Hello,

We build handling equipment to order, usually one machine per customer, and expect to sell about 60 of these a year. We need a pneumatic lift-assist arm, hung from overhead rails and guided by one person. It is for switchgear halls, where fitters now carry cabinet panels by hand.

Payload is 50 kg. Panels are painted steel or aluminium, from 1.0 x 0.5 m to 2.0 x 0.8 m. Their edges must stay free and the paint unmarked. The arm picks them lying flat at any height from 150 mm to 1.1 m, sets them upright with their centre up to 1.4 m high, and turns them a quarter turn in their own plane. Fitters may grip 80 mm off centre. It should lift at 0.25 m/s, and need no more than 50 N of hand force up or down. Expect 100 panels a day, indoors and dry.

It must work anywhere over a field of 5 x 3.5 m and reach 1.5 m beyond it at every height. The roof can carry nothing. The bay is 8 m wide, 9.5 m long and 5.7 m high, and the first 2 m of its length is a truck lane where nothing may stand. The slab allows 3 tonnes for the whole installation.

The only supply is dry shop air at 7 bar. If it fails, the load must not drop, and the panel must stay held for at least three minutes. Parked, the arm should stay put in every direction. EN 14238 and EN 13155 apply; we want twice the panel's weight in holding force in any position.

Our shop cuts, bends, machines, welds and paints. Local suppliers do castings, forgings, mouldings, profiles, grinding, plating and standard pneumatics.

Regards

The designer's answer:

**What 50 kg does at the end of a long arm**

The reach sets the loads. I plan for 1.95 m from the slew axis to the wrist with the arm level. A post with its tool will weigh about 60 kg, so 110 kg hangs out there: 110 x 9.81 x 1.95 = 2.1 kN m. Arm, head and forearm add about 0.6, which gives 2.7 kN m of overturning.

A rope balancer would avoid that moment, but it cannot reach sideways or steady an upright panel. A telescopic mast could. With guides 400 mm apart it would press on them with 2.7 / 0.4 = 6.8 kN, and even at a friction of 0.05 on both guides the operator would fight 680 N. I choose a parallelogram on sealed ball bearings: two arms 990 long, their pivots 180 apart, which keep the head level.

In the head, 95 beyond its pivots, an upright elbow axis carries a forearm that ends in a gooseneck, 865 out. The elbow swings 150 degrees each way, so the operator can reach round a cabinet. Slew and wrist turn endlessly.

With the forearm square to the arm, about 1.0 kN m twists the parallelogram. Closed tubes suit that. If the lower arm, 120 x 70 x 4, took it all, shear would be 1.0e6 / (2 x 116 x 66 x 4) = 16 MPa. The slew spindle is 60 across with a 35 bore for the air hoses: 2.7e6 / 18,750 = 144 MPa, so it is S355. An upright panel adds 0.14 kN m; with that, the notch at the lower bearing's shoulder and fatigue are still to be worked out. It runs in two taper roller bearings with a span of 155.

**Rails, and a frame with a lane in front**

On a single girder the overturning moment would become torsion. Two girders 880 apart take it as a couple of 2.7 / 0.88 = 3.1 kN. Trolley, arm and load put only 1.5 kN on each girder, so one side lifts. The carriages therefore have counter-rollers under the rail lips. Girders and runways are one extruded crane profile, 150 x 80.

The frame stands on four columns, and the truck lane decides where. I set the near pair back and let the long beams overhang by 2.56 m. With the trolley at its outer stop, one runway carries about 4.5 kN. At the last hanger that makes 4.5 x 2.16 = 9.7 kN m in the beam, or 31 MPa in an HE 160 B. Each long beam is in two lengths, joined under the near frame. The overhang always bends that joint the same way, so a top plate takes the tension and the lower flanges bear on each other.

Columns and cross beams are HE 160 A; their stress, the frame's sway and the floor anchors have yet to be calculated before release. The sections weigh 33.4 m x 30.4 + 16.7 m x 42.6 = 1,727 kg. HE 200 would make that 2,440 kg, and the installation would pass 3 tonnes.

**Balance from 7 bar**

One cylinder hangs behind the column and pushes the lower arm's tail down, 194 from the pivot. The tail pin lies in line with both pivots. The cylinder's lever then shrinks with the angle almost as the load's does: their ratio stays between 190.8 and 197.6 over the whole lift. One pressure fits every height, within 2 % of 1.5 kN, or about 27 N.

Each bar gives 1,327 x 194 / 990 = 260 N at the tool. I estimate 4.0 bar for the empty arm, so the payload needs 5.9. While the arm rises about 6.2 bar should reach the cabinet. A standard 125 bore would need 6.4, so I make the cylinder myself with a 130 bore and a low-friction seal. Its 233 stroke swings the arm from -38 to +36 degrees. A collar on a threaded rod sets a higher bottom stop where a job wants one.

**Holding a painted panel**

Jaws need the edges, and magnets fail on aluminium. Two foam-faced vacuum bars need only one face. Their 32 cells of 2,400 mm² pull 3.5 kN at 45 kPa. Upright, friction of 0.5 leaves 1.7 kN against 490 N.

The panel's face lies 290 from the tilt pin, so tilting takes 142 N m plus about 28 for the gripper. A 63 bore cylinder has a lever of 92 when upright. After losses it gives 259 N m at 10 bar, but only 161 at 6.2. A 50 bore at 10 bar gives 163. So the tool has a booster and a 12 litre tank, and the bore is 63. A bought rack-and-pinion unit turns the gripper with 50 N m; a load 80 off centre needs 490 x 0.08 = 39.

**When the air goes**

Springs close five brakes and 10 bar holds them open. The lift brake clamps a steel sector with 12 kN: 2 x 12,000 x 0.4 x 0.115 = 1,100 N m, against the payload's 486, but 1,520 for the whole loaded arm if the cylinder vents. Likewise slew holds 233 N m, elbow 70 and wrist 73; one pad on a girder holds the trolley with 440 N. The discs float 1 mm on shoulder screws, so that both pads bite.

A lock valve screwed straight into the lift cylinder traps its air, with no hose between. The tank feeds the ejector, and a whistle sounds.

**Making it, sixty a year**

Frame heights and runway lengths change with each hall, so I avoid patterns and dies. Brackets and the elbow head are laser-cut plate, welded; arms and trolley are sawn tube. Pivot holes are bored in line after welding, which asks for plates that a boring bar can pass through. Housings and spindles are turned, and the spindles' bearing seats ground. Boxes are folded sheet. I buy rail carriages, bearings, brake thrusters, valves and vacuum bars.

Recoil hoses follow runway and bridge. A rotary inlet feeds the hollow slew spindle. A 22 mm bundle runs under the arms with loops at shoulder and elbow, and three sealed passages cross the wrist, so nothing winds up there.

Portal and runways go up first, then the bridge. The slew housing, with its bearings, is bolted under the trolley, which rolls in before the girders' end buffers go on. The column's spindle is then pushed up into it and locked with a nut. Arm, cylinder, elbow cartridge, forearm, wrist, post, gripper and handle follow. Fixed pads on the disc calipers adjust by 2 mm each way, and both valve boxes have hinged doors.

**Against the brief**

The model does not yet include the three changes that are due before release: it still has a lift brake that clamps with 12 kN, no brake on the bridge, and columns that stand in the tool's way.

- Payload: met at rest, where the worst angle needs 6.0 bar and 7 are there. While the arm rises only about 6.2 should arrive, so lifting the full load is to be tested. A 75 kg proof load comes first.
- Panels: met, since the foam covers 640 x 330 and leaves the edges free. A 0.5 m panel that is gripped 80 mm off centre across its width has 250 - 80 = 170 mm on one side. The foam ends at 165 there, and the cross bars, 330 long, at 169 with their caps; at 440 they would overhang the edge by 54 mm. Marks on paint: to be tested.
- Heights: met, flat from 100 to 1,290 mm, upright to 1,580 mm. Tilt and quarter turn: met, 80 mm off centre included.
- Speed: to be tested. I expect 0.28 m/s, if the hoses pass the 300 Nl/min that the cylinder then takes.
- Hand force: to be tested, since seal friction adds to the 27 N.
- Field: met, with 6.0 x 4.3 m of travel. Reach: met, 1.74 m at the lowest position, but missed right beside a column, where the tool meets the column first. Before release the columns have to move 0.4 m further out, which makes the frame 7.95 m wide and about 50 kg heavier; the longer cross beams are to be worked out.
- Bay: met, at 7.15 x 8.37 x 5.06 m. Roof: met, since the four columns carry everything. Lane: met, with 2.4 m free.
- Mass: met, at about 2,450 kg with the frame's plates.
- Supply: met; there is no electric part.
- Holding force: met flat. At 35 kPa, where the whistle sounds, the bars pull 2.7 kN; 80 mm off centre that carries 2.7 x 165 / (165 + 80) = 1.8 kN, or 3.7 times the weight. Upright it is 2.7 times at a friction of 0.5, less the twist of an off-centre grip; both are to be tested on painted panels.
- Load on air failure: missed. When the supply fails, lock valve and brake together hold the load, but the brake alone would not carry the loaded arm's 1,520 N m if the cylinder itself vented. It must, so before release its clamping force has to double, for 2,200 N m, with a second thruster or a larger one; yoke, sector and dowels are to be worked out for it.
- Three minutes' hold: to be tested. I estimate five, on an assumed leak of 7 Nl/min.
- Parked in every direction: missed. The bridge has no brake, and at full load the overhang may slope by half a percent. That stays open: before release the bridge needs a brake like the trolley's on one runway, 440 N against at most 2 x 4,500 x 0.005 = 45 N, and a second hose along the bridge to release it. The thruster takes 75 mm and girder and runway are 50 apart, so a bracket that holds it beside the girder, clear of the bridge carriage, is to be worked out, and so is the second recoil hose beside the first.
- Both standards, and life at 100 panels a day: to be tested.

design.py (build123d, millimetres) builds the pieces and their assembly, and ends with product, the parts list, where each made piece names the folder of its shop programs. Its other words: bodies: what moves as one, the first standing still; joins: how the copies of a body hold; joints: a tree, each at 0 in the pose drawn; stops: copies that meet at the end of a range; loops: pins that close a linkage; cables: drawn only; order: each copy with the way it comes from, and how far; show: about six seconds of the product at work; stands: false if it is held, hung or bolted down; mounted: what a wall, door or bench holds; carries: the load of its use; yearly: how many are made in a year; spec: the ratings, loads, sizes and flows of such a product; turn: leaves its place by turning; drives: what moves each axis; tools: tool points with their payload. Part 1 of 6:

FILE: design.py
"""Rail-hung pneumatic lift-assist arm for 50 kg, with a tilting vacuum gripper, its bridge and its portal."""

from collections import namedtuple
from contextlib import contextmanager
from math import cos, hypot, radians, sin, tan

from build123d import *


# ---------------------------------------------------------------- axes and pose
SLEW_ANGLE, LIFT_ANGLE, ELBOW_ANGLE, WRIST_ANGLE = 233, 7.5, -18, 137
ELBOW_SWING, TILT_SWING, TURN_SWING = 150, 90, 90
PIVOT_Z, PIVOT_PITCH, ARM_LENGTH = 3045, 180, 990
ELBOW_OUT, ELBOW_DROP = 95, 127  # from the head's lower pin to the forearm's centre line
WRIST_OUT, WRIST_DROP = 865, 329  # from there to the face of the wrist flange
TILT_Z = -1590  # below the wrist flange, as all heights on the post
PAYLOAD, SUPPLY_BAR, BOOSTED_BAR = 50, 7, 10

# ---------------------------------------------------------------- threads and fasteners
PITCH = {4: 0.7, 5: 0.8, 6: 1, 8: 1.25, 10: 1.5, 12: 1.75, 16: 2}
CLEAR = {4: 4.5, 5: 5.5, 6: 6.6, 8: 9, 10: 11, 12: 13.5, 16: 17.5}
G_HALF, G_QUARTER, G_EIGHTH = (20.955, 1.814), (13.157, 1.337), (9.728, 0.907)  # ISO 228 pipe threads: diameter, pitch
CAP_HEAD = {5: (8.5, 4), 6: (10, 5), 8: (13, 6)}  # ISO 4762: diameter, key
BUTTON_HEAD = {4: (7.6, 2.2, 2.5), 5: (9.5, 2.75, 3), 6: (10.5, 3.3, 4), 8: (14, 4.4, 5), 10: (17.5, 5.5, 6)}  # ISO 7380: diameter, height, key
NYLON_RING = 0.3  # ISO 7040: of the thread's diameter, on top of the nut
HEXAGON = {6: (10, 4, 5.2), 8: (13, 5.3, 6.8), 10: (16, 6.4, 8.4), 12: (18, 7.5, 10.8), 16: (24, 10, 14.8)}  # ISO 4017 and 4032: across flats, head, nut
WIDE_WASHER = {8: (8.4, 24, 2), 16: (17, 50, 3)}  # ISO 7093
E_CLIP = {12: (9, 18.5, 1.1), 16: (12, 23, 1.3)}  # DIN 6799 by pin: groove, outside, thickness
SHOULDER_SCREW = {10: (8, 13, 16, 7, 5), 16: (12, 18, 24, 11, 8)}  # ISO 7379 by shoulder: thread, its length, head, its height, key
WELD_NUT = {4: (9, 3.5), 12: (19, 10)}  # DIN 929: across flats, height
RIVET_NUT = (9, 10.5, 12, 13)  # M6, countersunk: hole, head, and bulge and length as set
DISC_SCREW, DUCT_SCREW = (5, 6, 4, 8), (4.2, 9.5, 3.3)  # shoulder, its length, thread, its length; tapping screw, its length, pilot hole
WELD_PLAY, END_PLAY, PIN_PLAY, SEAT_PRESS = 0.4, 0.2, 0.04, 0.06

# ---------------------------------------------------------------- portal
PORTAL_X, COLUMN_X, FRAME_Y = -1430, 3415, (1160, 6800)
H_WIDTH, H_ROOT, HEA, HEB = 160, 15, (152, 9, 6), (160, 13, 8)  # EN 10365 HE 160 A and B: depth, flange, web
RIB_T, SNIPE, STOOL_RIB = 10, 18, 55
FOOT_SIZE, FOOT_T, ANCHOR_PITCH = 320, 20, 240
COLUMN_TOP, STIFFENER_Z, CROSS_Z, LONG_Z = 5060, 4745, 4900, 4620
COLUMN_LENGTH = COLUMN_TOP - FOOT_T - RIB_T
KNEE_T, KNEE_Z, KNEE_ROWS, BOLT_GAUGE = 15, (4620, 5050), (4650, 4715, 4780, 4865, 4935, 5015), 45
CROSS_HALF, CROSS_UNDER = COLUMN_X - KNEE_T - HEA[0] / 2, CROSS_Z - HEA[0] / 2
HAUNCH_LENGTH, HAUNCH_FOOT, HAUNCH_DEPTH = 270, 135, 130
STOOL, STOOL_PLATE, STOOL_BOLT = (120, 120, 5), (280, H_WIDTH, 15), 110
STOOL_HEIGHT = CROSS_UNDER - LONG_Z - HEB[0] / 2 - 2 * STOOL_PLATE[2]
SPLICE_LENGTH, SPLICE_BOLTS, FISH_PLATE, FISH_ROWS = 440, (STOOL_BOLT, 180), (102, 8), (-32, 0, 32)  # each long beam is spliced under its near stool
RUNWAY_X, RUNWAY_Z, RUNWAY_END = 1820, 4300, 6900
RUNWAY_START, RUNWAY_SPLICE, HOSE_STORE = -1400, 3600, 1150  # the splice lies beside a hanger, and the far stop leaves room for the stacked recoil hose
NEAR_RUNWAY, FAR_RUNWAY, LONG_END = RUNWAY_SPLICE - RUNWAY_START, RUNWAY_END - RUNWAY_SPLICE, 6950
HANGER_Y, ROPE_Y, ROPE_D = (-1000, 1400, 3800, 6200), (600, 6000), 5

# ---------------------------------------------------------------- rails and bridge
RAIL_W, RAIL_H, RAIL_WALL, RAIL_LIP, RAIL_GAP, RAIL_SLOT = 80, 150, 4.5, 8, 28, 14
RAIL_CHAMBER, RAIL_WEB, RAIL_ROOF, RAIL_TEE = 61, 4, 6, (28, 10)
RAIL_LINE, RAIL_LINE_Z = (1.5, 3), (12, 138)
GIRDER_LENGTH, GIRDER_Y, GIRDER_Z = 5500, 440, 4100
TIE_LENGTH, TIE_INSET = 2 * GIRDER_Y - RAIL_W, 47
CORNER_LEG, CORNER_T, CORNER_H, CORNER_Z, CORNER_SCREW, CORNER_PITCH = 80, 8, 96, 98, 50, 44
RAIL_BUFFER = (15, 50)  # the buffer's lengths behind and before its bolt
STOP_INSET, STOP_Z, RAIL_CAP_T = 25, 36, 5
STOP_NUT = (70, 49, 12)  # lies in an end tie's chamber, where it cannot turn
CARRIAGE_LENGTH, CARRIAGE_T, WHEEL_D, WHEEL_X = 150, 10, 50, 45
ROPE_EYE, ROPE_EYE_AT = (36, 22), (90, -24)
HOSE_ARM, HOSE_ARM_REACH, HOSE_ARM_END, COUPLING_REACH, COUPLING_DROP, WIRE_DROP = (25, 5), 235, 15, 175, 22, 18
HOSE_ARM_X, HOSE_ARM_Y, HOSE_ARM_SCREW = (-4060, 1130), (-1300, 6850), 30
COIL_D, BRIDGE_COIL_PITCH, RUNWAY_COIL_PITCH = 95, 24, 75

# ---------------------------------------------------------------- trolley
TROLLEY_TUBE, TROLLEY_Z, TROLLEY_X, TROLLEY_Y, TROLLEY_INNER = (50, 50, 3), 3965, 445, 395, 170
TROLLEY_BAR = 2 * TROLLEY_X - TROLLEY_TUBE[0]
TROLLEY_STAY, TROLLEY_WINDOW = TROLLEY_Y - TROLLEY_INNER - TROLLEY_TUBE[0], 2 * TROLLEY_INNER - TROLLEY_TUBE[0]
EAR_H, EAR_T, EAR_BOLT, EAR_PIN = 80, 15, 32, 16
TROLLEY_PLATE_T, SLEW_BOLT, SLEEVE = 15, 85, (45, 25)
RAIL_BRAKE_Y, RAIL_SHELF = -462, (56, 110)

# ---------------------------------------------------------------- brakes: springs close them, air opens them
DISC_T, DISC_HOLE, HOLE_INSET = 5, 5, 10
DISC_SEAT, DISC_PLAY = DISC_SCREW[1], 0.3  # discs and sector float 1 on shoulder screws, so that the moving pad takes them to the fixed one
Brake = namedtuple("Brake", "size bore newtons pad stud screw screws")  # a thruster's body, bore and spring force, its pad, and the screws that hold it
SMALL_BRAKE = Brake(45, 32, 1100, 18, 6, 5, [(s * 16.25, s * 16.25) for s in (1, -1)])  # rail 440 N, elbow 70 N m, wrist 73 N m
SLEW_BRAKE = Brake(65, 50, 2600, 24, 6, 6, [(s * 23.25, k * 23.25) for s in (1, -1) for k in (1, -1)])  # 233 N m
LIFT_BRAKE = Brake(108, 100, 12000, 50, 10, 16, [(0, 0)])  # 1,100 N m, over twice the payload's moment
BRAKE_LENGTH, BRAKE_REACH, BRAKE_STROKE = 55, 75, 1  # the reach is from the thruster's base to the disc
PAD_T, PAD_GAP, PAD_PLAY, PLUNGER, PAD_STUD = 6, 0.5, 0.1, 18, 10
PAD_SCREW, PAD_ADJUST = (8, 21), 2  # the fixed pad's adjusting screw, and its travel each way
CALIPER_T, JAW_T, JAW_BACK, JAW_ARM, JAW_THROAT, SHELF_T = 15, 20, 14, 10, 5, 10
JAW_GAP = BRAKE_REACH + DISC_T + PAD_GAP + PAD_T + PAD_ADJUST - BRAKE_LENGTH - CALIPER_T

# ---------------------------------------------------------------- swivels
SLEW_BEARING, SLEW_SEAL, SLEW_NUT, SLEW_WASHER = (60, 95, 23), (72, 95, 10), (60, 2, 80, 11), (86, 1.5, 8)  # 32012, KM 12, MB 12
ELBOW_BEARING, ELBOW_SEAL, ELBOW_NUT, ELBOW_WASHER = (50, 80, 20), (60, 80, 8), (50, 1.5, 70, 11), (74, 1.25, 6)  # 32010, KM 10, MB 10
WRIST_BEARING, WRIST_SEAL, WRIST_NUT, WRIST_WASHER = (35, 62, 18), (45, 62, 8), (35, 1.5, 52, 8), (57, 1.25, 6)  # 32007, KM 7, MB 7
SEAL_GAP, CUP_SHOULDER, RELIEF_W, CAP_SPIGOT, CAP_PRESS, KEYWAY_DEPTH, THREAD_SPARE = 2, 4, 4.15, 5, 0.02, 3, 4
SLEW_Z, SLEW_HOUSING, SLEW_FOOT, SLEW_SPAN = 3828, (110, 192), (140, 10), 155
SLEW_FLANGE, SLEW_DISC, SLEW_DISC_SCREW, SLEW_CALIPER = (280, 15), 250, 62, 55
SLEW_SHANK, SLEW_COLLAR, SLEW_WAY, SLEW_CAP_T, PLUG_WELD = 110, 24, 35, 4, (20, 90)  # the plug welds' diameter, and their depth under the collar
INLET_TAB, INLET_FLANGE, INLET_SCREW, INLET_SPIGOT, INLET_SOCKETS = 36, (54, 10), 23, 20, {12: 4, 4: -10}  # the sockets' places by tube
ELBOW_Z, ELBOW_FLANGE, ELBOW_HOUSING, ELBOW_SPAN, ELBOW_PLAY = -68, (130, 39), (96, 143), 108, 0.1
ELBOW_DISC, ELBOW_SCREW, ELBOW_COLLAR, ELBOW_CAP_T = 180, 40, (75, 15), 3
ELBOW_RING, ELBOW_DISC_SCREWS = 52.5, (70, 180, 290)  # radius of the stop pin and the disc's screws, and their angles
STOP_PIN, STOP_SOCKET, TONGUE, BUFFER_REACH = (14, 22), (16, 30), 12, (38, 57)
WRIST_HEAD, WRIST_BODY, WRIST_SPAN = (125, 50), (80, 144), 116
WRIST_FLANGE_T, WRIST_COLLAR, WRIST_SOCKET, WRIST_SPIGOT, WRIST_BOLT_R = 10, (65, 32), 25, 4, 50
WRIST_DISC, WRIST_DISC_SCREW, WRIST_HUB, WRIST_HUB_Z, WRIST_HUB_SCREW, HUB_PILOT = 185, 35.5, (98, 16), -172, 40, (50, 3)
UNION_SEALS, UNION_RING, UNION_WAY_R, UNION_WAY, UNION_PLAY = (-50, -68, -86, -104), (30, 3), 8, 6, 0.2
UNION_PORTS, UNION_TUBES = (-59, -95, -77), (6, 8, 6)  # balance pilot, supply, run line
UNION_GALLERY, GALLERY_RAMP = (42, 6), (0.8, 2.5)  # the ports open into galleries, whose ramps the O-rings ride over
UNION_ANGLE, UNION_STEP = 240, 70
SLEW_TRACK, ELBOW_TRACK, WRIST_TRACK = ((disc - brake.pad) / 2 - 1 for disc, brake in ((SLEW_DISC, SLEW_BRAKE), (ELBOW_DISC, SMALL_BRAKE), (WRIST_DISC, SMALL_BRAKE)))

# ---------------------------------------------------------------- column
MAST, MAST_FLANGE, MAST_FLANGE_Z, MAST_WAY, MAST_WAY_Z = (70, 70, 5), (175, 15), 3801, 25, 3670
YOKE_BEAM, YOKE_BEAM_X, YOKE_Z, CHEEK_T, CHEEK_X, CHEEK_UNDER = (100, 50, 6), 12, 3395, 12, (-40, 70), 50
YOKE_TOP = YOKE_Z + YOKE_BEAM[1]
ARM_W, LOWER_ARM, UPPER_LINK = 120, (70, 4), (60, 3)
SECTOR_ARM_T, SECTOR_ARM_R, SECTOR_R, SECTOR_ARC, BRAKE_R = 12, (30, 78), (42, 162), (43, 139), 115
SECTOR_SCREWS, SECTOR_DOWELS, DOWEL = ((68, 78), (68, 98), (51, 88)), ((60, 60), (60, 116)), (12, 20)  # radius and angle; the dowels carry the torque
SECTOR_Y = ARM_W / 2 + SECTOR_ARM_T
YOKE_HALF = SECTOR_Y + DISC_T + PAD_GAP + PAD_T
LIFT_BRAKE_LENGTH, LIFT_BRAKE_REACH, LIFT_PLUNGER, BRAKE_STUD, PAD_GUIDE, PAD_GUIDE_Y = 95, 120, 23, (90, 20), (68, 15), 52  # the stud's length, and its depth in the thruster
GUARD_T, GUARD_SCREWS = 4, [(14, 325), (50, 195)]
GUARD = [(70, 180), (30, 180), (24, 208), (-35, 212), (-85, 248), (-40, 305), (-40, 385), (70, 385)]
KEEPER_W, KEEPER_T = 38, 10
HANGER_PIN, HANGER_T, HANGER_R, HANGER_ROOT = (-150, 3745), 10, 28, (3690, 3795)
LIMIT_Z, LIMIT_FLOOR, LIMIT_NOSE, LIMIT_RIB, LIMIT_BLOCK = 3540, (50, 250, 10), 328, (30, 90, 8), (30, 20)
LIMIT_PIN, LIMIT_LEAN, LIMIT_ROD, LIMIT_LUG_T = (290, 61), 3, 500, 15
LIMIT_SADDLE = (70, 108, 8)  # leads the limit rod's pull into the link's side walls
LIMIT_COLLAR, COLLAR_SCREW, LIMIT_COLLAR_Z = (34, 13), (12.5, 4), (325, 482)  # as set, and at its highest
CABINET, CABINET_AT, CABINET_PLATE_T, CABINET_SCREW = (250, 400, 135), (-35, -134, 3555), 6, (105, 180)
STRUT, STRUT_Z = (30, 30, 2), (3480, 3630)
CABINET_VALVES = {"Filter regulator": (47, 60), "Amplifier": (-47, 60), "Brake valve": (55, -90)}
SHEET_T, BEND_R, LID_RIM, LID_PLAY, VALVE_SCREW, VALVE_FOOT = 1.5, 1.5, 25, 1.5, 38, 6
HINGE, HINGE_OUT, HINGE_SCREW, HINGE_Y, DOOR_SWING = (48, 7, 2), 4, (14, -16), 95, 90  # length, knuckle and leaf; the pin stands off the door's rim
LATCH_PIVOT, LATCH_SWING, CABINET_LATCH_X = (8, 6), 7, 103

# ---------------------------------------------------------------- parallelogram and head
BOSS_D, PIVOT_BEARING, PIVOT_PIN, SPACER_D = 70, (30, 55, 19), 30, 38  # 3006-2RS
ARM_CUT, LINK_CUT = 16, 23  # from a pivot to the tube's sawn end
TIE_X, TIE_W, TIE_T, TIE_PIN, TIE_BUSH, DOUBLER = 240, 48, 10, 16, (20, 26, 3), (110, 265, 46, 4)
TIE_Y = ARM_W / 2 + DOUBLER[3] + END_PLAY + TIE_BUSH[2]
TAIL_PIN = (-194, 0)  # in line with both pivots: one pressure then balances the arm within 30 N over the whole lift
TAIL_R, TAIL_T, TAIL_DEPTH, TAIL_FLOOR, TAIL_ROOT = 36, 10, 95, (-175, 48, 6), 110
TAIL_CAP, TAIL_CAP_SCREW = (64, 3), 23
ARM_CLIPS, FOREARM_CLIPS, CLIP_Y, CLIP_DROP, BUNDLE_D = (230, 425, 620, 815), (60, 272, 484), 20, 24, 22
HEAD_HALF, HEAD_T, HEAD_X, HEAD_Z, HEAD_BROW, HEAD_PEAK = 64, 10, (-35, 155), (-29, 211), 85, 68
HEAD_FLOOR, HEAD_FRONT_T, HEAD_DECK = (36, 12), 6, (38, 58, 6)
HEAD_RIB = [(24, 160), (33, 166), (90, 45), (112, 30), (106, 21), (81, 37)]

# ---------------------------------------------------------------- lift cylinder
BORE, BARREL_D, BARREL_LENGTH, END_PLATE, TIE_ROD, TIE_ROD_LENGTH = 130, 140, 355, (140, 12), 55, 410
EYE, EYE_END, EYE_POST, ROD_EYE, EYE_PIN, EYE_BUSH = 45, 24, 108, 55, 20, (25, 20, 35)
PLUG_D, PLUG_RIM, PLUG_SPIGOT, PORT_R, GLAND_NECK, ROD_BUSH, WIPER = 138, 4, 14, 45, (50, 37), (34, 30), (40, 6)
BORE_RING, RING_GROOVE, PISTON_T, PISTON_BAND, PISTON_SEAL = (124, 3.5), 4.8, 44, (126.9, 10), (120, 8)
LOCK_VALVE = (28, 60)
LIFT_BUFFER = (50, 25)
ROD_D, ROD_LENGTH, ROD_THREAD, ROD_ENDS = 30, 319, (20, 1.5), (25, 28)
BARREL_TOP = -EYE_POST - END_PLATE[1] - PLUG_RIM
BARREL_END = BARREL_TOP - BARREL_LENGTH

# ---------------------------------------------------------------- forearm
FOREARM, FOREARM_X, FOREARM_BACK_T, FOREARM_NOSE_T = (70, 70, 4), (-40, 570), 12, 10
NECK, NECK_START, NECK_R = (55, 3), 540, 200
NECK_END = WRIST_DROP - WRIST_FLANGE_T - WRIST_COLLAR[1] + WRIST_SOCKET

# ---------------------------------------------------------------- post, tank and control box
POST, POST_FLANGE_T, POST_TOP, POST_WAY, POST_WAY_Z = (45, 5), 12, -180, 22, -262
POST_SLEEVE = (55, 106)  # doubles the post at its flange and round its hose hole
FOOT_BLOCK = (45, 22.5, 30)  # square, below and above the tilt pin
STRAP, STRAP_SCREW, TANK_STRAPS, BOX_STRAPS = (78, 36, 6), 30, (-312, -500), (-780, -972)
TANK_D, TANK_X, TANK_SEAMS, TANK_DOME, TANK_PORT = 220, -150, (-533, -253), 64, 42
BOX, BOX_Z, BOX_PLATE = (296, 296, 115), -876, (230, 260, 8)
BOX_Y = -POST[0] / 2 - STRAP[2]
GAUGE_Z, GAUGE_DEPTH, GAUGE_D = (108, 51), 48, 40
LATCH_DEPTH, LATCH_PITCH, LATCH_CLAW, WELD_NUT_HOLE = 62, 16, (6, 14), 6  # the claw's diameter, and its place from the door's face
BOX_GLANDS, CONDUITS, BOX_INLET, GLAND_DEPTH = (-75, -47, -19, 9, 37, 65), (16, 16, 12, 12, 12, 16), (108, 33), 50
GLAND_HOLE = {12: 16.5, 16: 20.5, 20: 25.5, BUNDLE_D: 40.5}  # by conduit
BOX_VALVES, VALVE_ROW = {"Empty regulator": -92, "Loaded regulator": -44, "Booster": 4, "Ejector": 46, "Vacuum switch": 84}, 45
VALVE_TUBES = {"Empty regulator": (4, 4), "Loaded regulator": (4, 4), "Booster": (6, 6), "Ejector": (6, 8, 4), "Vacuum switch": (4, 4, 4)}
VALVE_PORTS, VALVE_MOUTH, GAUGE_TUBE = ((-7, 20), (7, 20), (0, 36)), 32, (92, 60)
SLEEVE_TUBES = ((8, -4, -3), (6, 4, -3), (6, -3, 5), (6, 4, 4))  # supply, balance pilot, run line and tank line, with their places in the box's inlet
LOGIC_BLOCK, LOGIC_Y, LOGIC_SCREW = (236, 50, 56), -80, 100
VALVE_Z = SHEET_T + BOX_PLATE[2]

# ---------------------------------------------------------------- handle
BRACKET_X, BRACKET_Z, BRACKET_H, BRACKET_PRONG, BRACKET_BOLTS = (-45, 215), -1257, 25, 25, (145, 195)
BRACKET_CRANK, BEAM_STRAP = (28, 122, 42, 70), (80, 10)  # the bay for the tilt cylinder and its hoses: from, to, inner and outer edge
BEAM, BEAM_START, BEAM_Z, BEAM_PLUG_T = (45, 60, 3), 125, -1250, 20
BEAM_CLIPS, BEAM_CLIP_Y, BEAM_CLIP_DROP = (265, 440), -10, 11
DUCT_X, DUCT_Z, DUCT_WALL, DUCT_SCREWS, DUCT_SCREW_Z = (127, 490), (-1242, -1177), 2, (230, 318, 406), -1232
HANDLE_X, HANDLE_Z, HANDLE_SIZE, HANDLE_TUBE, HANDLE_R = 575, -1260, (400, 540), (22, 1.5), 35
HANDLE_BAR, HANDLE_SCREW, HANDLE_PLATE = (20, 40, 2), (11, 17), (50, 52, 5)
HANDLE_INSIDE = HANDLE_SIZE[1] - HANDLE_TUBE[0]
BEAM_END = HANDLE_X - HANDLE_BAR[0] / 2
POD, POD_H, LONG_POD_H, POD_BAR, POD_Y, POD_BACK, POD_SPLAY, POD_SCREW = (50, 50, 3), 45, 76, (30, 6), 158, 10, 20, 9
NEAR_PODS, FAR_PODS = (176, 88, 0, -88, -176), (196, 108, 0, -92, -180)
POD_CAP, POD_WAY, POD_WAY_X = (1.5, 5), (17, 42), -12.5
BEAM_SLEEVE, BAR_SLEEVE = (8.4, 12, BEAM[0]), (5.3, 8, HANDLE_BAR[0])  # the bolts clamp through these
OPERATOR, OPERATOR_HOLE, OPERATOR_PITCH = (22, 1), 22.5, 36  # IEC 60947-5-1 panel operators, size 22
OPERATOR_DEPTH, OPERATOR_PORTS = 28, (-4.5, 4.5)

# ---------------------------------------------------------------- tilt head and gripper
TILT_PIN, TILT_BUSH, CRADLE_HALF, CRADLE_T, CRADLE_DROP, LEVER, LEVER_R = 20, (25, 32, 2.3), 25, 10, 34, (62, 96), 14
CRADLE_X, CRADLE_PLATE, CRADLE_SCREWS = (-30, 60), (-40, 65, 53), ((-28, 52), 44)
TILT_BORE, TILT_STROKE, TILT_SIZE, TILT_ROD, TILT_THREAD = 63, 160, 75, 16, (12, 1.25)
TILT_LENGTH, TILT_NOSE, TILT_STUD, JAM_NUT = 49 + TILT_STROKE, 8, 22, (19, 6)
TILT_EAR, TILT_CLEVIS, TILT_CLEVIS_PIN = 32, (32, 60), 16  # ISO 15552 rear clevis MP2: its pin behind the cap, gap and width
TILT_HANGER, TILT_BRACKET_T, TILT_BRACKET_TOP, HANGER_SPACER = (70, -1190), 15, -1160, (16.2, 25, 8)
TILT_Y = CRADLE_HALF + CRADLE_T / 2
STOP_FACE, STOP_SCREW_Z, STOP_BLOCK = 40, 47, (20, -12, 20)
TURN_BODY, TURN_FLANGE, TURN_SCREW, TURN_BARREL = 72, (90, 12), (29, 22), (28, 75, 215)
TURN_BORE, TURN_PINION = 63, 40  # turns an upright payload that is picked 100 off centre
SPINE_PLATE, SPINE_SCREWS = (84, 190, 10), (-82, -62, 62, 82)
PROFILE, PROFILE_SLOT, PROFILE_LIP, PROFILE_FLOOR, PROFILE_CORE = 40, 8.2, 4.3, 12.2, 6.8
SPINE_LENGTH, CROSS_BAR, CROSS_BAR_Y, CONNECTOR_T = 820, 330, 253, 5  # the cross bars end inside a 500 wide panel that is gripped 80 off centre
SPINE_TOP = -CRADLE_DROP - CRADLE_T - TURN_BODY - TURN_FLANGE[1] - SPINE_PLATE[2]  # below the tilt pin
SLIDER_X, SLIDER_PLATE, SLIDER_FOOT, SLIDER_SCREW, SLIDER_SPACER = 110, (52, 64, 5), (52, 110, 6), (18, 24.5), (5.3, 8, 42)
SUCTION, FOAM_T, SUCTION_CAP_T, SUCTION_PORTS, SUCTION_LID_Y = (110, 640, 46), 18, 4, {8: 30, 4: 16}, 150
FOAM_CELL = (38, 64)
SUCTION_TOP = SPINE_TOP - PROFILE - SLIDER_SPACER[2] - SLIDER_FOOT[2]

# ================================================================ features
X, Y, Z = Vector(1, 0, 0), Vector(0, 1, 0), Vector(0, 0, 1)
ON_BASE = (Align.CENTER, Align.CENTER, Align.MIN)
FEATURES = []  # the holes, turned outlines, grooves and threads of the piece that is being built


def at(x=0, y=0, z=0, up=Z, right=None):
    """The place (x, y, z), with a piece's z along up and its x along right."""
    return Location(Plane((x, y, z), x_dir=right or (Y if abs(up.X) > 0.99 else X), z_dir=up))


def polar(r, angle):
    return r * cos(radians(angle)), r * sin(radians(angle))


def ring(r, count, start=0):
    return [polar(r, start + 360 * k / count) for k in range(count)]


def corners(x, y):
    return [(x, y), (-x, y), (-x, -y), (x, -y)]


def outline(points, r=0, plane=Plane.XY):
    """A polygon, with its corners rounded to r."""
    if sum(a[0] * b[1] - a[1] * b[0] for a, b in zip(points, [*points[1:], points[0]])) < 0:
        points = points[::-1]
    with BuildSketch(plane) as sketch:
        Polygon(*points, align=None)
        if r:
            fillet(sketch.vertices(), r)
    return sketch.sketch


def rectangle(x0, x1, y0, y1, r=0):
    return outline([(x0, y0), (x1, y0), (x1, y1), (x0, y1)], r)


def flat(w, h, r=0):
    return rectangle(-w / 2, w / 2, -h / 2, h / 2, r)


def box_tube(w, h, wall):
    """EN 10219 hollow section: the corners' outer radius is two walls."""
    with BuildSketch() as sketch:
        RectangleRounded(w, h, 2 * wall)
        RectangleRounded(w - 2 * wall, h - 2 * wall, wall, mode=Mode.SUBTRACT)
    return sketch.sketch


def annulus(d, bore=0, plane=Plane.XY):
    with BuildSketch(plane) as sketch:
        Circle(d / 2)
        if bore:
            Circle(bore / 2, mode=Mode.SUBTRACT)
    return sketch.sketch


def block(x0, x1, y0, y1, z0, z1, mode=Mode.ADD):
    with Locations((x0, y0, z0)):
        Box(x1 - x0, y1 - y0, z1 - z0, align=Align.MIN, mode=mode)


def rod(d, length, places=((0, 0, 0),), way=Z, mode=Mode.ADD):
    """Round bosses (or, subtracted, plain openings) from each place along way."""
    with Locations(*[at(*place, up=way) for place in places]):
        Cylinder(d / 2, length, align=ON_BASE, mode=mode)


def hexagon(flats, z0, z1, mode=Mode.ADD):
    with BuildSketch(Plane.XY.offset(z0)) as sketch:
        RegularPolygon(flats / 2, 6, major_radius=False)
    extrude(sketch.sketch, z1 - z0, mode=mode)


def spin(points, mode=Mode.ADD):
    """Revolves (radius, z) points about z."""
    revolve(outline(points, plane=Plane.XZ), Axis.Z, mode=mode)


def pierce(d, places, t):
    """Round holes that are cut with a plate's outline."""
    rod(d, t, places, mode=Mode.SUBTRACT)


def drill(d, places, depth, way=Z, finish=None, blind=False, sink=0):
    """Drilled holes from each place along way; finish is "ream" or "bore" for a fit, sink a countersink's diameter."""
    rod(d, depth, places, way, Mode.SUBTRACT)
    for place in [Vector(*p) for p in places]:
        if blind:
            with Locations(at(*(place + way * depth), up=way)):
                Cone(d / 2, 0, 0.3 * d, align=ON_BASE, mode=Mode.SUBTRACT)
        if sink:
            with Locations(at(*place, up=way)):
                Cone(sink / 2, d / 2, (sink - d) / 2, align=ON_BASE, mode=Mode.SUBTRACT)
        FEATURES.append(dict(kind="hole", at=place, way=way, d=d, depth=depth, finish=finish, blind=blind, sink=sink))


def tap(thread, places, depth, way=Z, beyond=0):
    """Tapped holes, metric coarse or (diameter, pitch); a blind one is drilled on by beyond."""
    d, pitch = thread if isinstance(thread, tuple) else (thread, PITCH[thread])
    core = round(d - pitch, 1) if d < 14 else round(2 * (d - pitch)) / 2
    rod(d, depth, places, way, Mode.SUBTRACT)
    drill(core, places, depth + beyond, way, blind=beyond > 0)
    for hole in FEATURES[-len(places):]:
        hole.update(tap=d, pitch=pitch, tap_depth=depth)


def flank(steps, start, edge, side):
    """The (radius, z) line of a row of (diameter, length) steps, with each outer corner broken by edge; side is 1 outside and -1 in a bore."""
    line, z = [], start
    for k, (d, length) in enumerate(steps):
        for end, other in ((0, k - 1), (1, k + 1)):
            drop = side * (d - steps[other][0]) / 2 if 0 <= other < len(steps) else 3 * edge
            cut = min(edge, drop / 2) if drop > 0 and d else 0
            ends = [(d / 2 - side * cut, z), (d / 2, z + cut)] if end == 0 else [(d / 2, z + length - cut), (d / 2 - side * cut, z + length)]
            line += ends if cut else ends[:1]
        z += length
    return line


def turned(outside, inside=None, start=0, edge=0.5):
    """A turned body from rows of (diameter, length), upward from start."""
    length = sum(step[1] for step in outside)
    outer, inner = flank(outside, start, edge, 1), flank(inside or [(0, length)], start, edge, -1)
    spin(outer + inner[::-1])
    FEATURES.append(dict(kind="turned", outer=outer, inner=inner if inside else None))


def groove(d, root, z, width):
    """A groove in diameter d, from z up."""
    spin([(root / 2, z), (d / 2 + 1, z), (d / 2 + 1, z + width), (root / 2, z + width)], Mode.SUBTRACT)
    FEATURES.append(dict(kind="groove", d=d, root=root, z=z, width=width))


def gallery(bore, z):
    """A ring passage in a bore, with a ramp on each side."""
    (root, width), (rise, run), r = UNION_GALLERY, GALLERY_RAMP, bore / 2
    half = [(r - 1, width / 2 + run), (r, width / 2 + run), (r + rise, width / 2), (root / 2, width / 2)]
    spin([(x, z + dz) for x, dz in half] + [(x, z - dz) for x, dz in half[::-1]], Mode.SUBTRACT)
    FEATURES.append(dict(kind="gallery", bore=bore, z=z))


def keyway(d, width, tip, end):
    """A slot in the +x side of a shaft, from its tip down to the centre of its round end."""
    with BuildSketch(Plane.YZ.offset(d / 2)) as sketch:
        SlotCenterPoint((0, tip), (0, end), width)
    extrude(sketch.sketch, -KEYWAY_DEPTH, mode=Mode.SUBTRACT)
    FEATURES.append(dict(kind="keyway", d=d, width=width, tip=tip, end=end))


def thread(d, pitch, tip, root):
    """An outer thread from its tip to root, where it ends in a relief groove."""
    groove(d, d - 1.5 * pitch, root if tip > root else root - RELIEF_W, RELIEF_W)
    FEATURES.append(dict(kind="thread", d=d, pitch=pitch, tip=tip, root=root))


def folded(width, height, length, plane):
    """A channel bent from sheet, open toward +z, its section drawn on plane."""
    with BuildSketch(plane) as sketch:
        with Locations((0, height)):
            RectangleRounded(width, 2 * height, BEND_R + SHEET_T)
            RectangleRounded(width - 2 * SHEET_T, 2 * (height - SHEET_T), BEND_R, mode=Mode.SUBTRACT)
        with Locations((0, 2 * height)):
            Rectangle(2 * width, 2 * height, mode=Mode.SUBTRACT)
    extrude(sketch.sketch, length / 2, both=True)


def tray(w, h, depth):
    """A sheet with four flanges bent up, and open corners."""
    corner = 2 * (BEND_R + SHEET_T)
    folded(w, depth, h - corner, Plane.XZ)
    folded(h, depth, w - corner, Plane.YZ)


def wall_holes(d, places, way):
    """Holes in a flange that faces along way, cut in the flat; places lie on its outside."""
    rod(d, SHEET_T, places, -way, Mode.SUBTRACT)
    FEATURES.extend(dict(kind="wall hole", at=Vector(*place), way=way, d=d) for place in places)


# Places that follow from the sizes
def swung(point, angle):
    """A point (x, z) of an arm that is raised by angle."""
    (c, s), (x, z) = polar(1, angle), point
    return x * c - z * s, x * s + z * c


PIVOTS = [(0, 0), (0, PIVOT_PITCH)]
LIMIT_FOOT = Vector(*swung(LIMIT_PIN, LIFT_ANGLE)) + (0, PIVOT_Z + PIVOT_PITCH)
LIMIT_GUIDE = (LIMIT_Z + LIMIT_RIB[0] / 2 - LIMIT_FOOT.Y) / cos(radians(LIMIT_LEAN))  # along the rod to its swivel block


# ================================================================ portal
def h_section(depth, flange, web):
    """A rolled H, with its web along y."""
    with BuildSketch() as sketch:
        Rectangle(H_WIDTH, depth)
        with Locations([(s * (H_WIDTH + web) / 2, 0) for s in (-1, 1)]):
            RectangleRounded(H_WIDTH, depth - 2 * flange, H_ROOT, mode=Mode.SUBTRACT)
    return sketch.sketch


def flange_holes(section, places, side):
    depth, flange, _ = section
    drill(CLEAR[16], [(s * BOLT_GAUGE, side * depth / 2, z) for z in places for s in (-1, 1)], flange, Y * -side)


def portal_column():
    with BuildPart() as piece:
        extrude(h_section(*HEA), COLUMN_LENGTH)
        flange_holes(HEA, [z - FOOT_T for z in KNEE_ROWS], 1)
    return piece.part


def cross_beam():
    with BuildPart() as piece:
        extrude(h_section(*HEA), CROSS_HALF, both=True)
        flange_holes(HEA, [x + dx for x, dx in corners(RUNWAY_X, STOOL_BOLT)], -1)
    return piece.part


def long_beam(end):
    """Runs from the splice to y = end."""
    far_stool = [FRAME_Y[1] - FRAME_Y[0] + s * STOOL_BOLT for s in (-1, 1) if end > FRAME_Y[1]]
    with BuildPart() as piece:
        extrude(h_section(*HEB), abs(end - FRAME_Y[0]))
        flange_holes(HEB, [*SPLICE_BOLTS, *far_stool], 1)
        drill(CLEAR[12], [(-HEB[2] / 2, y, z) for y in FISH_ROWS for z in SPLICE_BOLTS], HEB[2], X)
    return piece.part


def make_column_foot():
    with BuildPart() as piece:
        extrude(flat(FOOT_SIZE, FOOT_SIZE, 15), FOOT_T)
        pierce(22, corners(ANCHOR_PITCH / 2, ANCHOR_PITCH / 2), FOOT_T)  # M20 floor anchors
    return piece.part


def make_column_cap():
    with BuildPart() as piece:
        extrude(flat(HEA[0], H_WIDTH), RIB_T)
    return piece.part


def make_column_stiffener():
    """Stands between the flanges of a column or a cross beam; its inner corners clear the root fillets."""
    inside, web = HEA[0] / 2 - HEA[1], HEA[2] / 2
    half = [(inside - SNIPE, web), (inside, web + SNIPE), (inside, H_WIDTH / 2)]
    with BuildPart() as piece:
        extrude(outline(half + [(-x, y) for x, y in half[::-1]]), RIB_T)
    return piece.part


def make_knee_plate():
    with BuildPart() as piece:
        extrude(rectangle(-H_WIDTH / 2, H_WIDTH / 2, 0, KNEE_Z[1] - KNEE_Z[0]), KNEE_T)
        pierce(CLEAR[16], [(s * BOLT_GAUGE, z - KNEE_Z[0]) for z in KNEE_ROWS for s in (-1, 1)], KNEE_T)
    return piece.part


def make_haunch():
    with BuildPart() as piece:
        extrude(outline([(0, 0), (-HAUNCH_LENGTH, 0), (-HAUNCH_LENGTH, -RIB_T), (-HAUNCH_FOOT, -HAUNCH_DEPTH), (0, -HAUNCH_DEPTH)]), RIB_T)
    return piece.part


def make_haunch_foot():
    with BuildPart() as piece:
        extrude(rectangle(-HAUNCH_FOOT, 0, -H_WIDTH / 2, H_WIDTH / 2), RIB_T)
    return piece.part


SPLICE_HOLES = [hole for x in SPLICE_BOLTS for hole in corners(x, BOLT_GAUGE)]
FISH_HOLES = [(s * x, y) for s in (-1, 1) for x in SPLICE_BOLTS for y in FISH_ROWS]


def make_splice_plate():
    with BuildPart() as piece:
        extrude(flat(SPLICE_LENGTH, H_WIDTH, 8), STOOL_PLATE[2])
        pierce(CLEAR[16], SPLICE_HOLES, STOOL_PLATE[2])
    return piece.part


def make_fish_plate():
    h, t = FISH_PLATE
    with BuildPart() as piece:
        extrude(flat(SPLICE_LENGTH, h, 8), t)
        pierce(CLEAR[12], FISH_HOLES, t)
    return piece.part


def make_stool():
    with BuildPart() as piece:
        extrude(box_tube(*STOOL), STOOL_HEIGHT)
    return piece.part


def make_stool_plate():
    w, h, t = STOOL_PLATE
    with BuildPart() as piece:
        extrude(flat(w, h, 8), t)
        pierce(CLEAR[16], [*corners(STOOL_BOLT, BOLT_GAUGE), (0, 0)], t)  # the middle hole vents the stool
    return piece.part


# ================================================================ rails
def rail_void():
    """The closed room over the wheels' chamber, round the top slot."""
    side, low, high = RAIL_W / 2 - RAIL_WALL, RAIL_CHAMBER + RAIL_WEB, RAIL_H - RAIL_ROOF
    tee, under = RAIL_TEE[0] / 2 + RAIL_WEB, high - RAIL_TEE[1] - RAIL_WEB
    half = [(side, low), (side, high), (tee, high), (tee, under)]
    return outline(half + [(-x, y) for x, y in half[::-1]])


def rail_section():
    """Crane profile: wheels run on the lips of the lower chamber, hangers sit in the top slot."""
    with BuildSketch() as sketch:
        add(rectangle(-RAIL_W / 2, RAIL_W / 2, 0, RAIL_H))
        add(rail_void(), mode=Mode.SUBTRACT)
        for w, low, high in ((RAIL_GAP, 0, RAIL_LIP), (RAIL_W - 2 * RAIL_WALL, RAIL_LIP, RAIL_CHAMBER), (RAIL_SLOT, RAIL_H - RAIL_ROOF, RAIL_H),
                             (RAIL_TEE[0], RAIL_H - RAIL_ROOF - RAIL_TEE[1], RAIL_H - RAIL_ROOF)):
            add(rectangle(-w / 2, w / 2, low, high), mode=Mode.SUBTRACT)
        with Locations([(s * (RAIL_W - RAIL_LINE[0]) / 2, z) for s in (-1, 1) for z in RAIL_LINE_Z]):
            Rectangle(*RAIL_LINE, mode=Mode.SUBTRACT)
    return sketch.sketch


def stop_holes(*places):
    drill(CLEAR[12], [(-RAIL_W / 2, STOP_Z, z) for z in places], RAIL_W, X)


def corner_holes(length, inset):
    places = [(-RAIL_W / 2, CORNER_Z + s * CORNER_PITCH / 2, z) for s in (-1, 1) for z in (inset, length - inset)]
    drill(RIVET_NUT[0], places, RAIL_WALL, X, sink=RIVET_NUT[1])


def make_runway():
    with BuildPart() as piece:
        extrude(rail_section(), NEAR_RUNWAY)
        stop_holes(NEAR_RUNWAY - STOP_INSET)
    return piece.part


def make_far_runway():
    with BuildPart() as piece:
        extrude(rail_section(), FAR_RUNWAY)
        stop_holes(FAR_RUNWAY - HOSE_STORE)
    return piece.part


def make_girder():
    with BuildPart() as piece:
        extrude(rail_section(), GIRDER_LENGTH)
        stop_holes(STOP_INSET, GIRDER_LENGTH - STOP_INSET)
        corner_holes(GIRDER_LENGTH, TIE_INSET + RAIL_W / 2 + CORNER_SCREW)
    return piece.part


def make_end_tie():
    with BuildPart() as piece:
        extrude(rail_section(), TIE_LENGTH)
        corner_holes(TIE_LENGTH, CORNER_SCREW)
    return piece.part


def make_stop_nut_plate():
    w, h, t = STOP_NUT
    with BuildPart() as piece:
        extrude(flat(w, h, 4), t)
        tap(12, [(TIE_INSET - STOP_INSET, 0)], t)
    return piece.part


def make_hose_arm():
    (w, t), end = HOSE_ARM, HOSE_ARM_END
    half = [(-end, HOSE_ARM_SCREW + end), (end, HOSE_ARM_SCREW + end), (end, w / 2), (HOSE_ARM_REACH + end, w / 2)]
    with BuildPart() as piece:
        extrude(outline(half + [(x, -y) for x, y in half[::-1]], 6), t)
        pierce(CLEAR[8], [(0, -HOSE_ARM_SCREW), (0, HOSE_ARM_SCREW), (COUPLING_REACH, 0), (HOSE_ARM_REACH, 0)], t)
    return piece.part


# ================================================================ trolley
def make_trolley_bar():
    with BuildPart() as piece:
        extrude(box_tube(*TROLLEY_TUBE), TROLLEY_BAR)
    return piece.part


def make_trolley_stay():
    with BuildPart() as piece:
        extrude(box_tube(*TROLLEY_TUBE), TROLLEY_STAY)
    return piece.part


def make_trolley_trimmer():
    with BuildPart() as piece:
        extrude(box_tube(*TROLLEY_TUBE), TROLLEY_WINDOW)
    return piece.part


def make_trolley_plate():
    with BuildPart() as piece:
        extrude(flat(TROLLEY_WINDOW, TROLLEY_WINDOW, 8), TROLLEY_PLATE_T)
        pierce(SLEW_HOUSING[0] + 1, [(0, 0)], TROLLEY_PLATE_T)
        pierce(CLEAR[16], corners(SLEW_BOLT, SLEW_BOLT), TROLLEY_PLATE_T)
    return piece.part


def make_trolley_ear():
    with BuildPart() as piece:
        extrude(rectangle(-TROLLEY_TUBE[0] / 2, TROLLEY_TUBE[0] / 2, 0, EAR_H, 6), EAR_T)
        drill(EAR_PIN, [(0, EAR_BOLT)], EAR_T, finish="ream")
    return piece.part


def make_rail_brake_shelf():
    w, length = RAIL_SHELF
    with BuildPart() as piece:
        extrude(rectangle(-w / 2, w / 2, -w / 2, length - w / 2, 5), SHELF_T)
        drill(CLEAR[SMALL_BRAKE.screw], SMALL_BRAKE.screws, SHELF_T)
    return piece.part


# ================================================================ swivels and their brakes
def seats(bearing, seal, span, length, waist=None):
    """The bore of a swivel housing from below: seal and cup seat, shoulder, cup seat. waist narrows it between the cups."""
    _, d, width = bearing
    low, between = seal[2] + SEAL_GAP + width, span - 2 * width
    shoulder = d - 2 * CUP_SHOULDER
    middle = [(shoulder, 3), (waist, between - 6), (shoulder, 3)] if waist else [(shoulder, between)]
    return [(d - SEAT_PRESS, low), *middle, (d - SEAT_PRESS, length - low - between)]


def spindle(rows, nut, washer, span, start, bore=None):
    """A swivel's spindle: rows up to the lower cone's shoulder, the seat of both cones, the locknut's thread and the tab washer's keyway."""
    d, pitch, _, height = nut
    cone = start + sum(row[1] for row in rows) + span
    tip = cone + height + THREAD_SPARE
    turned([*rows, (d, span + tip - cone)], bore and [(bore, tip - start)], start, 1)
    thread(d, pitch, tip, cone - RELIEF_W)
    keyway(d, washer[2], tip, cone - 1)
    return tip


def disc_taps(places):
    tap(DISC_SCREW[2], places, DISC_SCREW[3] + 2, beyond=3)


def brake_disc(d, bore, screws):
    extrude(annulus(d, bore), DISC_T)
    pierce(DISC_SCREW[0] + DISC_PLAY, screws, DISC_T)
    pierce(DISC_HOLE, ring(d / 2 - HOLE_INSET, 16 * (d // 56)), DISC_T)


def make_slew_housing():
    (d, length), (foot, foot_t) = SLEW_HOUSING, SLEW_FOOT
    with BuildPart() as piece:
        turned([(foot, foot_t), (d, length - foot_t)], seats(SLEW_BEARING, SLEW_SEAL, SLEW_SPAN, length), edge=1)
        tap(DISC_SCREW[2], ring(SLEW_DISC_SCREW, 6), foot_t)
    return piece.part


def make_slew_flange():
    d, t = SLEW_FLANGE
    with BuildPart() as piece:
        extrude(annulus(d, SLEW_HOUSING[0] + WELD_PLAY), t)
        pierce(CLEAR[16], ring(hypot(SLEW_BOLT, SLEW_BOLT), 8), t)
    return piece.part


def make_slew_sleeve():
    with BuildPart() as piece:
        turned([SLEEVE], [(CLEAR[16], SLEEVE[1])], edge=1)
    return piece.part


def make_slew_disc():
    with BuildPart() as piece:
        brake_disc(SLEW_DISC, SLEW_BEARING[1] + 2, ring(SLEW_DISC_SCREW, 6))
    return piece.part


INLET_HOLES = ring(INLET_SCREW, 3, 90)


def make_slew_spindle():  # welded round its collar, and plug-welded to the mast at the foot of its shank
    rows = [(MAST[0] - 2 * MAST[2] - WELD_PLAY / 2, SLEW_SHANK), (SLEW_SEAL[0], SLEW_COLLAR)]
    with BuildPart() as piece:
        tip = spindle(rows, SLEW_NUT, SLEW_WASHER, SLEW_SPAN, -SLEW_SHANK, SLEW_WAY)
        tap(4, [(x, y, tip) for x, y in INLET_HOLES], 9, -Z, beyond=3)
    return piece.part


def make_slew_cap():
    with BuildPart() as piece:
        turned([(SLEW_BEARING[1] + CAP_PRESS, CAP_SPIGOT), (SLEW_HOUSING[0], SLEW_CAP_T)], [(INLET_FLANGE[0] + 1, CAP_SPIGOT + SLEW_CAP_T)], -CAP_SPIGOT)
        tap(6, [(0, -INLET_TAB, SLEW_CAP_T)], CAP_SPIGOT + SLEW_CAP_T, -Z)
    return piece.part


ELBOW_DISC_HOLES = [polar(ELBOW_RING, angle) for angle in ELBOW_DISC_SCREWS]


def make_elbow_housing():
    flange_t, (d, length) = ELBOW_FLANGE[1], ELBOW_HOUSING
    with BuildPart() as piece:
        turned([ELBOW_FLANGE, (d - ELBOW_PLAY, length - flange_t)], seats(ELBOW_BEARING, ELBOW_SEAL, ELBOW_SPAN, length), edge=1)
        drill(CLEAR[8], corners(ELBOW_SCREW, ELBOW_SCREW), flange_t)
        drill(STOP_SOCKET[0], [(ELBOW_RING, 0)], STOP_SOCKET[1] + 2, finish="ream", blind=True)
        disc_taps(ELBOW_DISC_HOLES)
    return piece.part


def make_elbow_disc():
    with BuildPart() as piece:
        brake_disc(ELBOW_DISC, ELBOW_SEAL[0] + 6, ELBOW_DISC_HOLES)
        pierce(BUTTON_HEAD[8][0] + 2, corners(ELBOW_SCREW, ELBOW_SCREW), DISC_T)  # round the heads of the housing's screws
        pierce(STOP_PIN[0] + 0.6, [(ELBOW_RING, 0)], DISC_T)
    return piece.part


def make_elbow_stop_pin():  # bonded into a reamed socket with retaining compound
    with BuildPart() as piece:
        turned([STOP_PIN, (STOP_SOCKET[0] - PIN_PLAY, STOP_SOCKET[1])], start=-STOP_PIN[1], edge=0.4)
    return piece.part


def make_elbow_buffer():  # polyurethane, 90 Shore A, astride the forearm's tongue
    (inner, outer), half = BUFFER_REACH, ELBOW_RING * sin(radians(ELBOW_SWING)) - STOP_PIN[0] / 2
    side = [(FOREARM_BACK_T - FOREARM_X[0], TONGUE / 2), (inner, TONGUE / 2), (inner, half), (outer, half)]
    with BuildPart() as piece:
        extrude(outline(side + [(x, -y) for x, y in side[::-1]]), TONGUE)
    return piece.part


def make_elbow_spindle():
    land = ELBOW_Z + ELBOW_SEAL[2] + SEAL_GAP + ELBOW_DROP - FOREARM[1] / 2 - ELBOW_COLLAR[1]
    with BuildPart() as piece:
        spindle([(ELBOW_BEARING[0] - WELD_PLAY, FOREARM[1] + 5), ELBOW_COLLAR, (ELBOW_SEAL[0], land)], ELBOW_NUT, ELBOW_WASHER, ELBOW_SPAN, -FOREARM[1] / 2 - 5)
    return piece.part


def make_elbow_cap():
    with BuildPart() as piece:
        turned([(ELBOW_BEARING[1] + CAP_PRESS, CAP_SPIGOT), (ELBOW_HOUSING[0], ELBOW_CAP_T)], start=-CAP_SPIGOT)
    return piece.part

def make_wrist_flange():
    d, collar_h = WRIST_HEAD[0], WRIST_COLLAR[1]
    floor = WRIST_SPIGOT + WRIST_FLANGE_T + collar_h - WRIST_SOCKET
    with BuildPart() as piece:
        turned([(WRIST_BEARING[1] - 2 * SEAT_PRESS, WRIST_SPIGOT), (d, WRIST_FLANGE_T), WRIST_COLLAR], [(NECK[0] - 2 * NECK[1], floor), (NECK[0] + WELD_PLAY, WRIST_SOCKET)], -WRIST_SPIGOT)
        drill(CLEAR[8], ring(WRIST_BOLT_R, 6, 30), WRIST_FLANGE_T)
    return piece.part


def make_wrist_housing():
    (d, length), (_, head) = WRIST_BODY, WRIST_HEAD
    way, bore, port = Vector(*polar(1, UNION_ANGLE)), WRIST_BEARING[0] + UNION_PLAY, 11
    with BuildPart() as piece:
        turned([(d, length - head), WRIST_HEAD], seats(WRIST_BEARING, WRIST_SEAL, WRIST_SPAN, length, bore), -length, 1)
        for z in UNION_PORTS:
            gallery(bore, z)
        drill(CLEAR[8], ring(WRIST_BOLT_R, 6, 30), head, -Z)
        disc_taps([(x, y, -length) for x, y in ring(WRIST_DISC_SCREW, 4, 45)])
        tap(G_EIGHTH, [way * d / 2 + Z * z for z in UNION_PORTS], port - 3, -way, beyond=3)
        drill(UNION_WAY - 0.5, [way * (d / 2 - port) + Z * z for z in UNION_PORTS], (d - UNION_GALLERY[0]) / 2 - port + 1, -way)
    return piece.part


def make_wrist_disc():
    with BuildPart() as piece:
        brake_disc(WRIST_DISC, WRIST_SEAL[0] + 10, ring(WRIST_DISC_SCREW, 4, 45))
    return piece.part


UNION_MOUTH = WRIST_HUB_Z - HUB_PILOT[1]


def make_wrist_spindle():
    d, land = WRIST_BEARING[0], WRIST_SEAL[2] + SEAL_GAP - WRIST_BODY[1] - WRIST_HUB_Z - WRIST_HUB[1]
    with BuildPart() as piece:
        spindle([(HUB_PILOT[0] - 0.1, HUB_PILOT[1]), WRIST_HUB, (WRIST_SEAL[0], land)], WRIST_NUT, WRIST_WASHER, WRIST_SPAN, UNION_MOUTH)
        for z in UNION_SEALS:
            groove(d, UNION_RING[0], z - RELIEF_W / 2, RELIEF_W)
        for z, (x, y) in zip(UNION_PORTS, ring(1, 3)):
            mouth = Vector(x * UNION_WAY_R, y * UNION_WAY_R, UNION_MOUTH)
            tap(G_EIGHTH, [mouth], 9, beyond=UNION_STEP - 9)
            drill(UNION_WAY, [mouth + Z * UNION_STEP], z + 3 - UNION_MOUTH - UNION_STEP, blind=True)
            drill(UNION_WAY - 0.5, [(x * d / 2, y * d / 2, z)], d / 2 - UNION_WAY_R, -Vector(x, y), blind=True)
        tap(8, [(x, y, WRIST_HUB_Z) for x, y in ring(WRIST_HUB_SCREW, 4)], WRIST_HUB[1])
    return piece.part


def jaw_back(brake):
    """From the pad's axis to the inside and the outside of the jaw's back."""
    inner = brake.pad / 2 + JAW_THROAT
    return inner, inner + JAW_BACK


def caliper_plate(brake):
    """Guides the moving pad, so that the thruster's rod bears no side load."""
    half = brake.size / 2
    extrude(rectangle(-half, jaw_back(brake)[1] + 2, -half, half, 1), CALIPER_T)
    drill(brake.pad, [(0, 0)], CALIPER_T, finish="ream")
    tap(brake.screw, brake.screws, CALIPER_T)


def caliper_jaw(brake):
    (inner, outer), top = jaw_back(brake), JAW_GAP + JAW_ARM
    extrude(outline([(inner, 0), (outer, 0), (outer, top - 8), (outer - 8, top), (-JAW_ARM, top), (-JAW_ARM, JAW_GAP), (inner, JAW_GAP)]), JAW_T)
    tap(PAD_SCREW[0], [(0, top, JAW_T / 2)], JAW_ARM, -Y)


def make_caliper_plate():
    with BuildPart() as piece:
        caliper_plate(SMALL_BRAKE)
    return piece.part


def make_caliper_jaw():
    with BuildPart() as piece:
        caliper_jaw(SMALL_BRAKE)
    return piece.part


def make_slew_caliper_plate():
    with BuildPart() as piece:
        caliper_plate(SLEW_BRAKE)
    return piece.part


def make_slew_caliper_jaw():
    with BuildPart() as piece:
        caliper_jaw(SLEW_BRAKE)
    return piece.part


def shelf(brake, root):
    """The plate that a thruster stands on; root is its outline on the side of the link."""
    half = brake.size / 2 + 3
    extrude(outline([(-half / 2, -half), (half, -half), (half, half), (-half / 2, half), *root]), SHELF_T)
    drill(CLEAR[brake.screw], brake.screws, SHELF_T)


def make_slew_shelf():
    half = MAST[0] / 2
    notch = [swung(p, -SLEW_CALIPER) for p in ((5, half + 20), (5, half), (half, half), (half, 5), (half + 20, 5))]
    with BuildPart() as piece:
        shelf(SLEW_BRAKE, [(x - SLEW_TRACK, y) for x, y in notch])
    return piece.part


def make_elbow_shelf():
    root = FOREARM_BACK_T - FOREARM_X[0] - ELBOW_TRACK
    with BuildPart() as piece:
        shelf(SMALL_BRAKE, [(root, FOREARM[0] / 2 - 8), (root, 8 - FOREARM[0] / 2)])
    return piece.part


def make_wrist_shelf():
    half = POST_SLEEVE[0] / 2 + 7.5
    side = [(-WRIST_TRACK - half / 2, half), (-WRIST_TRACK - half, half / 2)]
    with BuildPart() as piece:
        shelf(SMALL_BRAKE, side + [(x, -y) for x, y in side[::-1]])
        pierce(POST_SLEEVE[0] + WELD_PLAY, [(-WRIST_TRACK, 0)], SHELF_T)
        pierce(CLEAR[12], [(WRIST_HUB_SCREW - WRIST_TRACK, 0)], SHELF_T)  # for the flange screw above it, and its driver
    return piece.part


# ================================================================ column
def make_mast():
    with BuildPart() as piece:
        extrude(box_tube(*MAST), MAST_FLANGE_Z - YOKE_TOP)
        drill(MAST_WAY, [(0, -MAST[1] / 2, MAST_WAY_Z - YOKE_TOP)], MAST[2], Y)  # the supply hose leaves here
        for s in (-1, 1):
            drill(PLUG_WELD[0], [(s * MAST[0] / 2, 0, MAST_FLANGE_Z + MAST_FLANGE[1] - PLUG_WELD[1] - YOKE_TOP)], MAST[2], X * -s)
    return piece.part


def make_mast_flange():
    d, t = MAST_FLANGE
    with BuildPart() as piece:
        extrude(annulus(d, MAST[0] - 2 * MAST[2]), t)
        block(SLEW_TRACK - SLEW_BRAKE.size / 2 - 1.5, d, -d, d, 0, t, Mode.SUBTRACT)  # room for the caliper
    return piece.part


def make_yoke_beam():
    with BuildPart() as piece:
        extrude(box_tube(*YOKE_BEAM), 2 * YOKE_HALF)
    return piece.part


def cheek():
    with BuildSketch() as sketch:
        add(rectangle(*CHEEK_X, -CHEEK_UNDER, YOKE_TOP - PIVOT_Z))
        fillet(sketch.vertices().group_by(Axis.Y)[0], 45)
        fillet(sketch.vertices().group_by(Axis.Y)[-1], 8)
    extrude(sketch.sketch, CHEEK_T)
    drill(PIVOT_PIN, PIVOTS, CHEEK_T, finish="bore")


def make_yoke_cheek():
    with BuildPart() as piece:
        cheek()
        pierce(CLEAR[LIFT_BRAKE.screw], [(0, PIVOT_PITCH + BRAKE_R)], CHEEK_T)
    return piece.part


def make_brake_cheek():
    with BuildPart() as piece:
        cheek()
        tap(LIFT_BRAKE.stud, [(0, PIVOT_PITCH + BRAKE_R)], CHEEK_T)
        tap(6, GUARD_SCREWS, CHEEK_T)
    return piece.part


def make_brake_guard():
    with BuildPart() as piece:
        extrude(outline(GUARD, 5), GUARD_T)
        pierce(CLEAR[6], GUARD_SCREWS, GUARD_T)
    return piece.part


def make_pad_guide():  # hangs under the yoke's beam, and takes the drag of the lift brake's moving pad
    w, t = PAD_GUIDE
    with BuildPart() as piece:
        with BuildSketch():
            Circle(w / 2)
            add(rectangle(-w / 2, w / 2, 0, YOKE_Z - PIVOT_Z - PIVOT_PITCH - BRAKE_R))
        extrude(amount=t)
        drill(LIFT_BRAKE.pad, [(0, 0)], t, finish="bore")
    return piece.part


def make_keeper_bar():
    with BuildPart() as piece:
        with BuildSketch():
            SlotCenterPoint((0, PIVOT_PITCH / 2), PIVOTS[1], KEEPER_W)
        extrude(amount=KEEPER_T)
        pierce(CLEAR[10], PIVOTS, KEEPER_T)
    return piece.part


def make_cylinder_hanger():
    (x, z), (low, high) = HANGER_PIN, HANGER_ROOT
    with BuildPart() as piece:
        with BuildSketch():
            Circle(HANGER_R)
            add(outline([(0, -HANGER_R), (-x, low - z), (-x, high - z), (0, HANGER_R)]))
        extrude(amount=HANGER_T)
        drill(EYE_PIN, [(0, 0)], HANGER_T, finish="ream")
    return piece.part


def make_limit_floor():
    w, end, t = LIMIT_FLOOR
    with BuildPart() as piece:
        extrude(rectangle(MAST[0] / 2, end, -w / 2, w / 2), t)
    return piece.part


def make_limit_rib():
    low, high, t = LIMIT_RIB
    with BuildPart() as piece:
        with BuildSketch() as sketch:
            add(outline([(MAST[0] / 2, 0), (LIMIT_NOSE, 0), (LIMIT_NOSE, low - 4), (MAST[0] / 2, high)]))
            fillet(sketch.vertices().group_by(Axis.X)[-1], 10)
        extrude(amount=t)
        drill(10, [(LIMIT_FOOT.X + LIMIT_GUIDE * sin(radians(LIMIT_LEAN)), low / 2)], t, finish="ream")
    return piece.part


def make_limit_block():
    (w, h), half = LIMIT_BLOCK, LIMIT_FLOOR[0] / 2 - END_PLAY
    with BuildPart() as piece:
        extrude(flat(w, h), half, both=True)
        tap(8, [(0, 0, half)], 2 * half, -Z)
        drill(16.5, [(0, -h / 2, 0)], h, Y)
    return piece.part


def make_cabinet_strut():
    with BuildPart() as piece:
        extrude(box_tube(*STRUT), -CABINET_AT[1] - CABINET_PLATE_T - MAST[1] / 2)
    return piece.part


def valve_screws(valves):
    return [(x + s * VALVE_SCREW, y) for x, y in valves.values() for s in (-1, 1)]
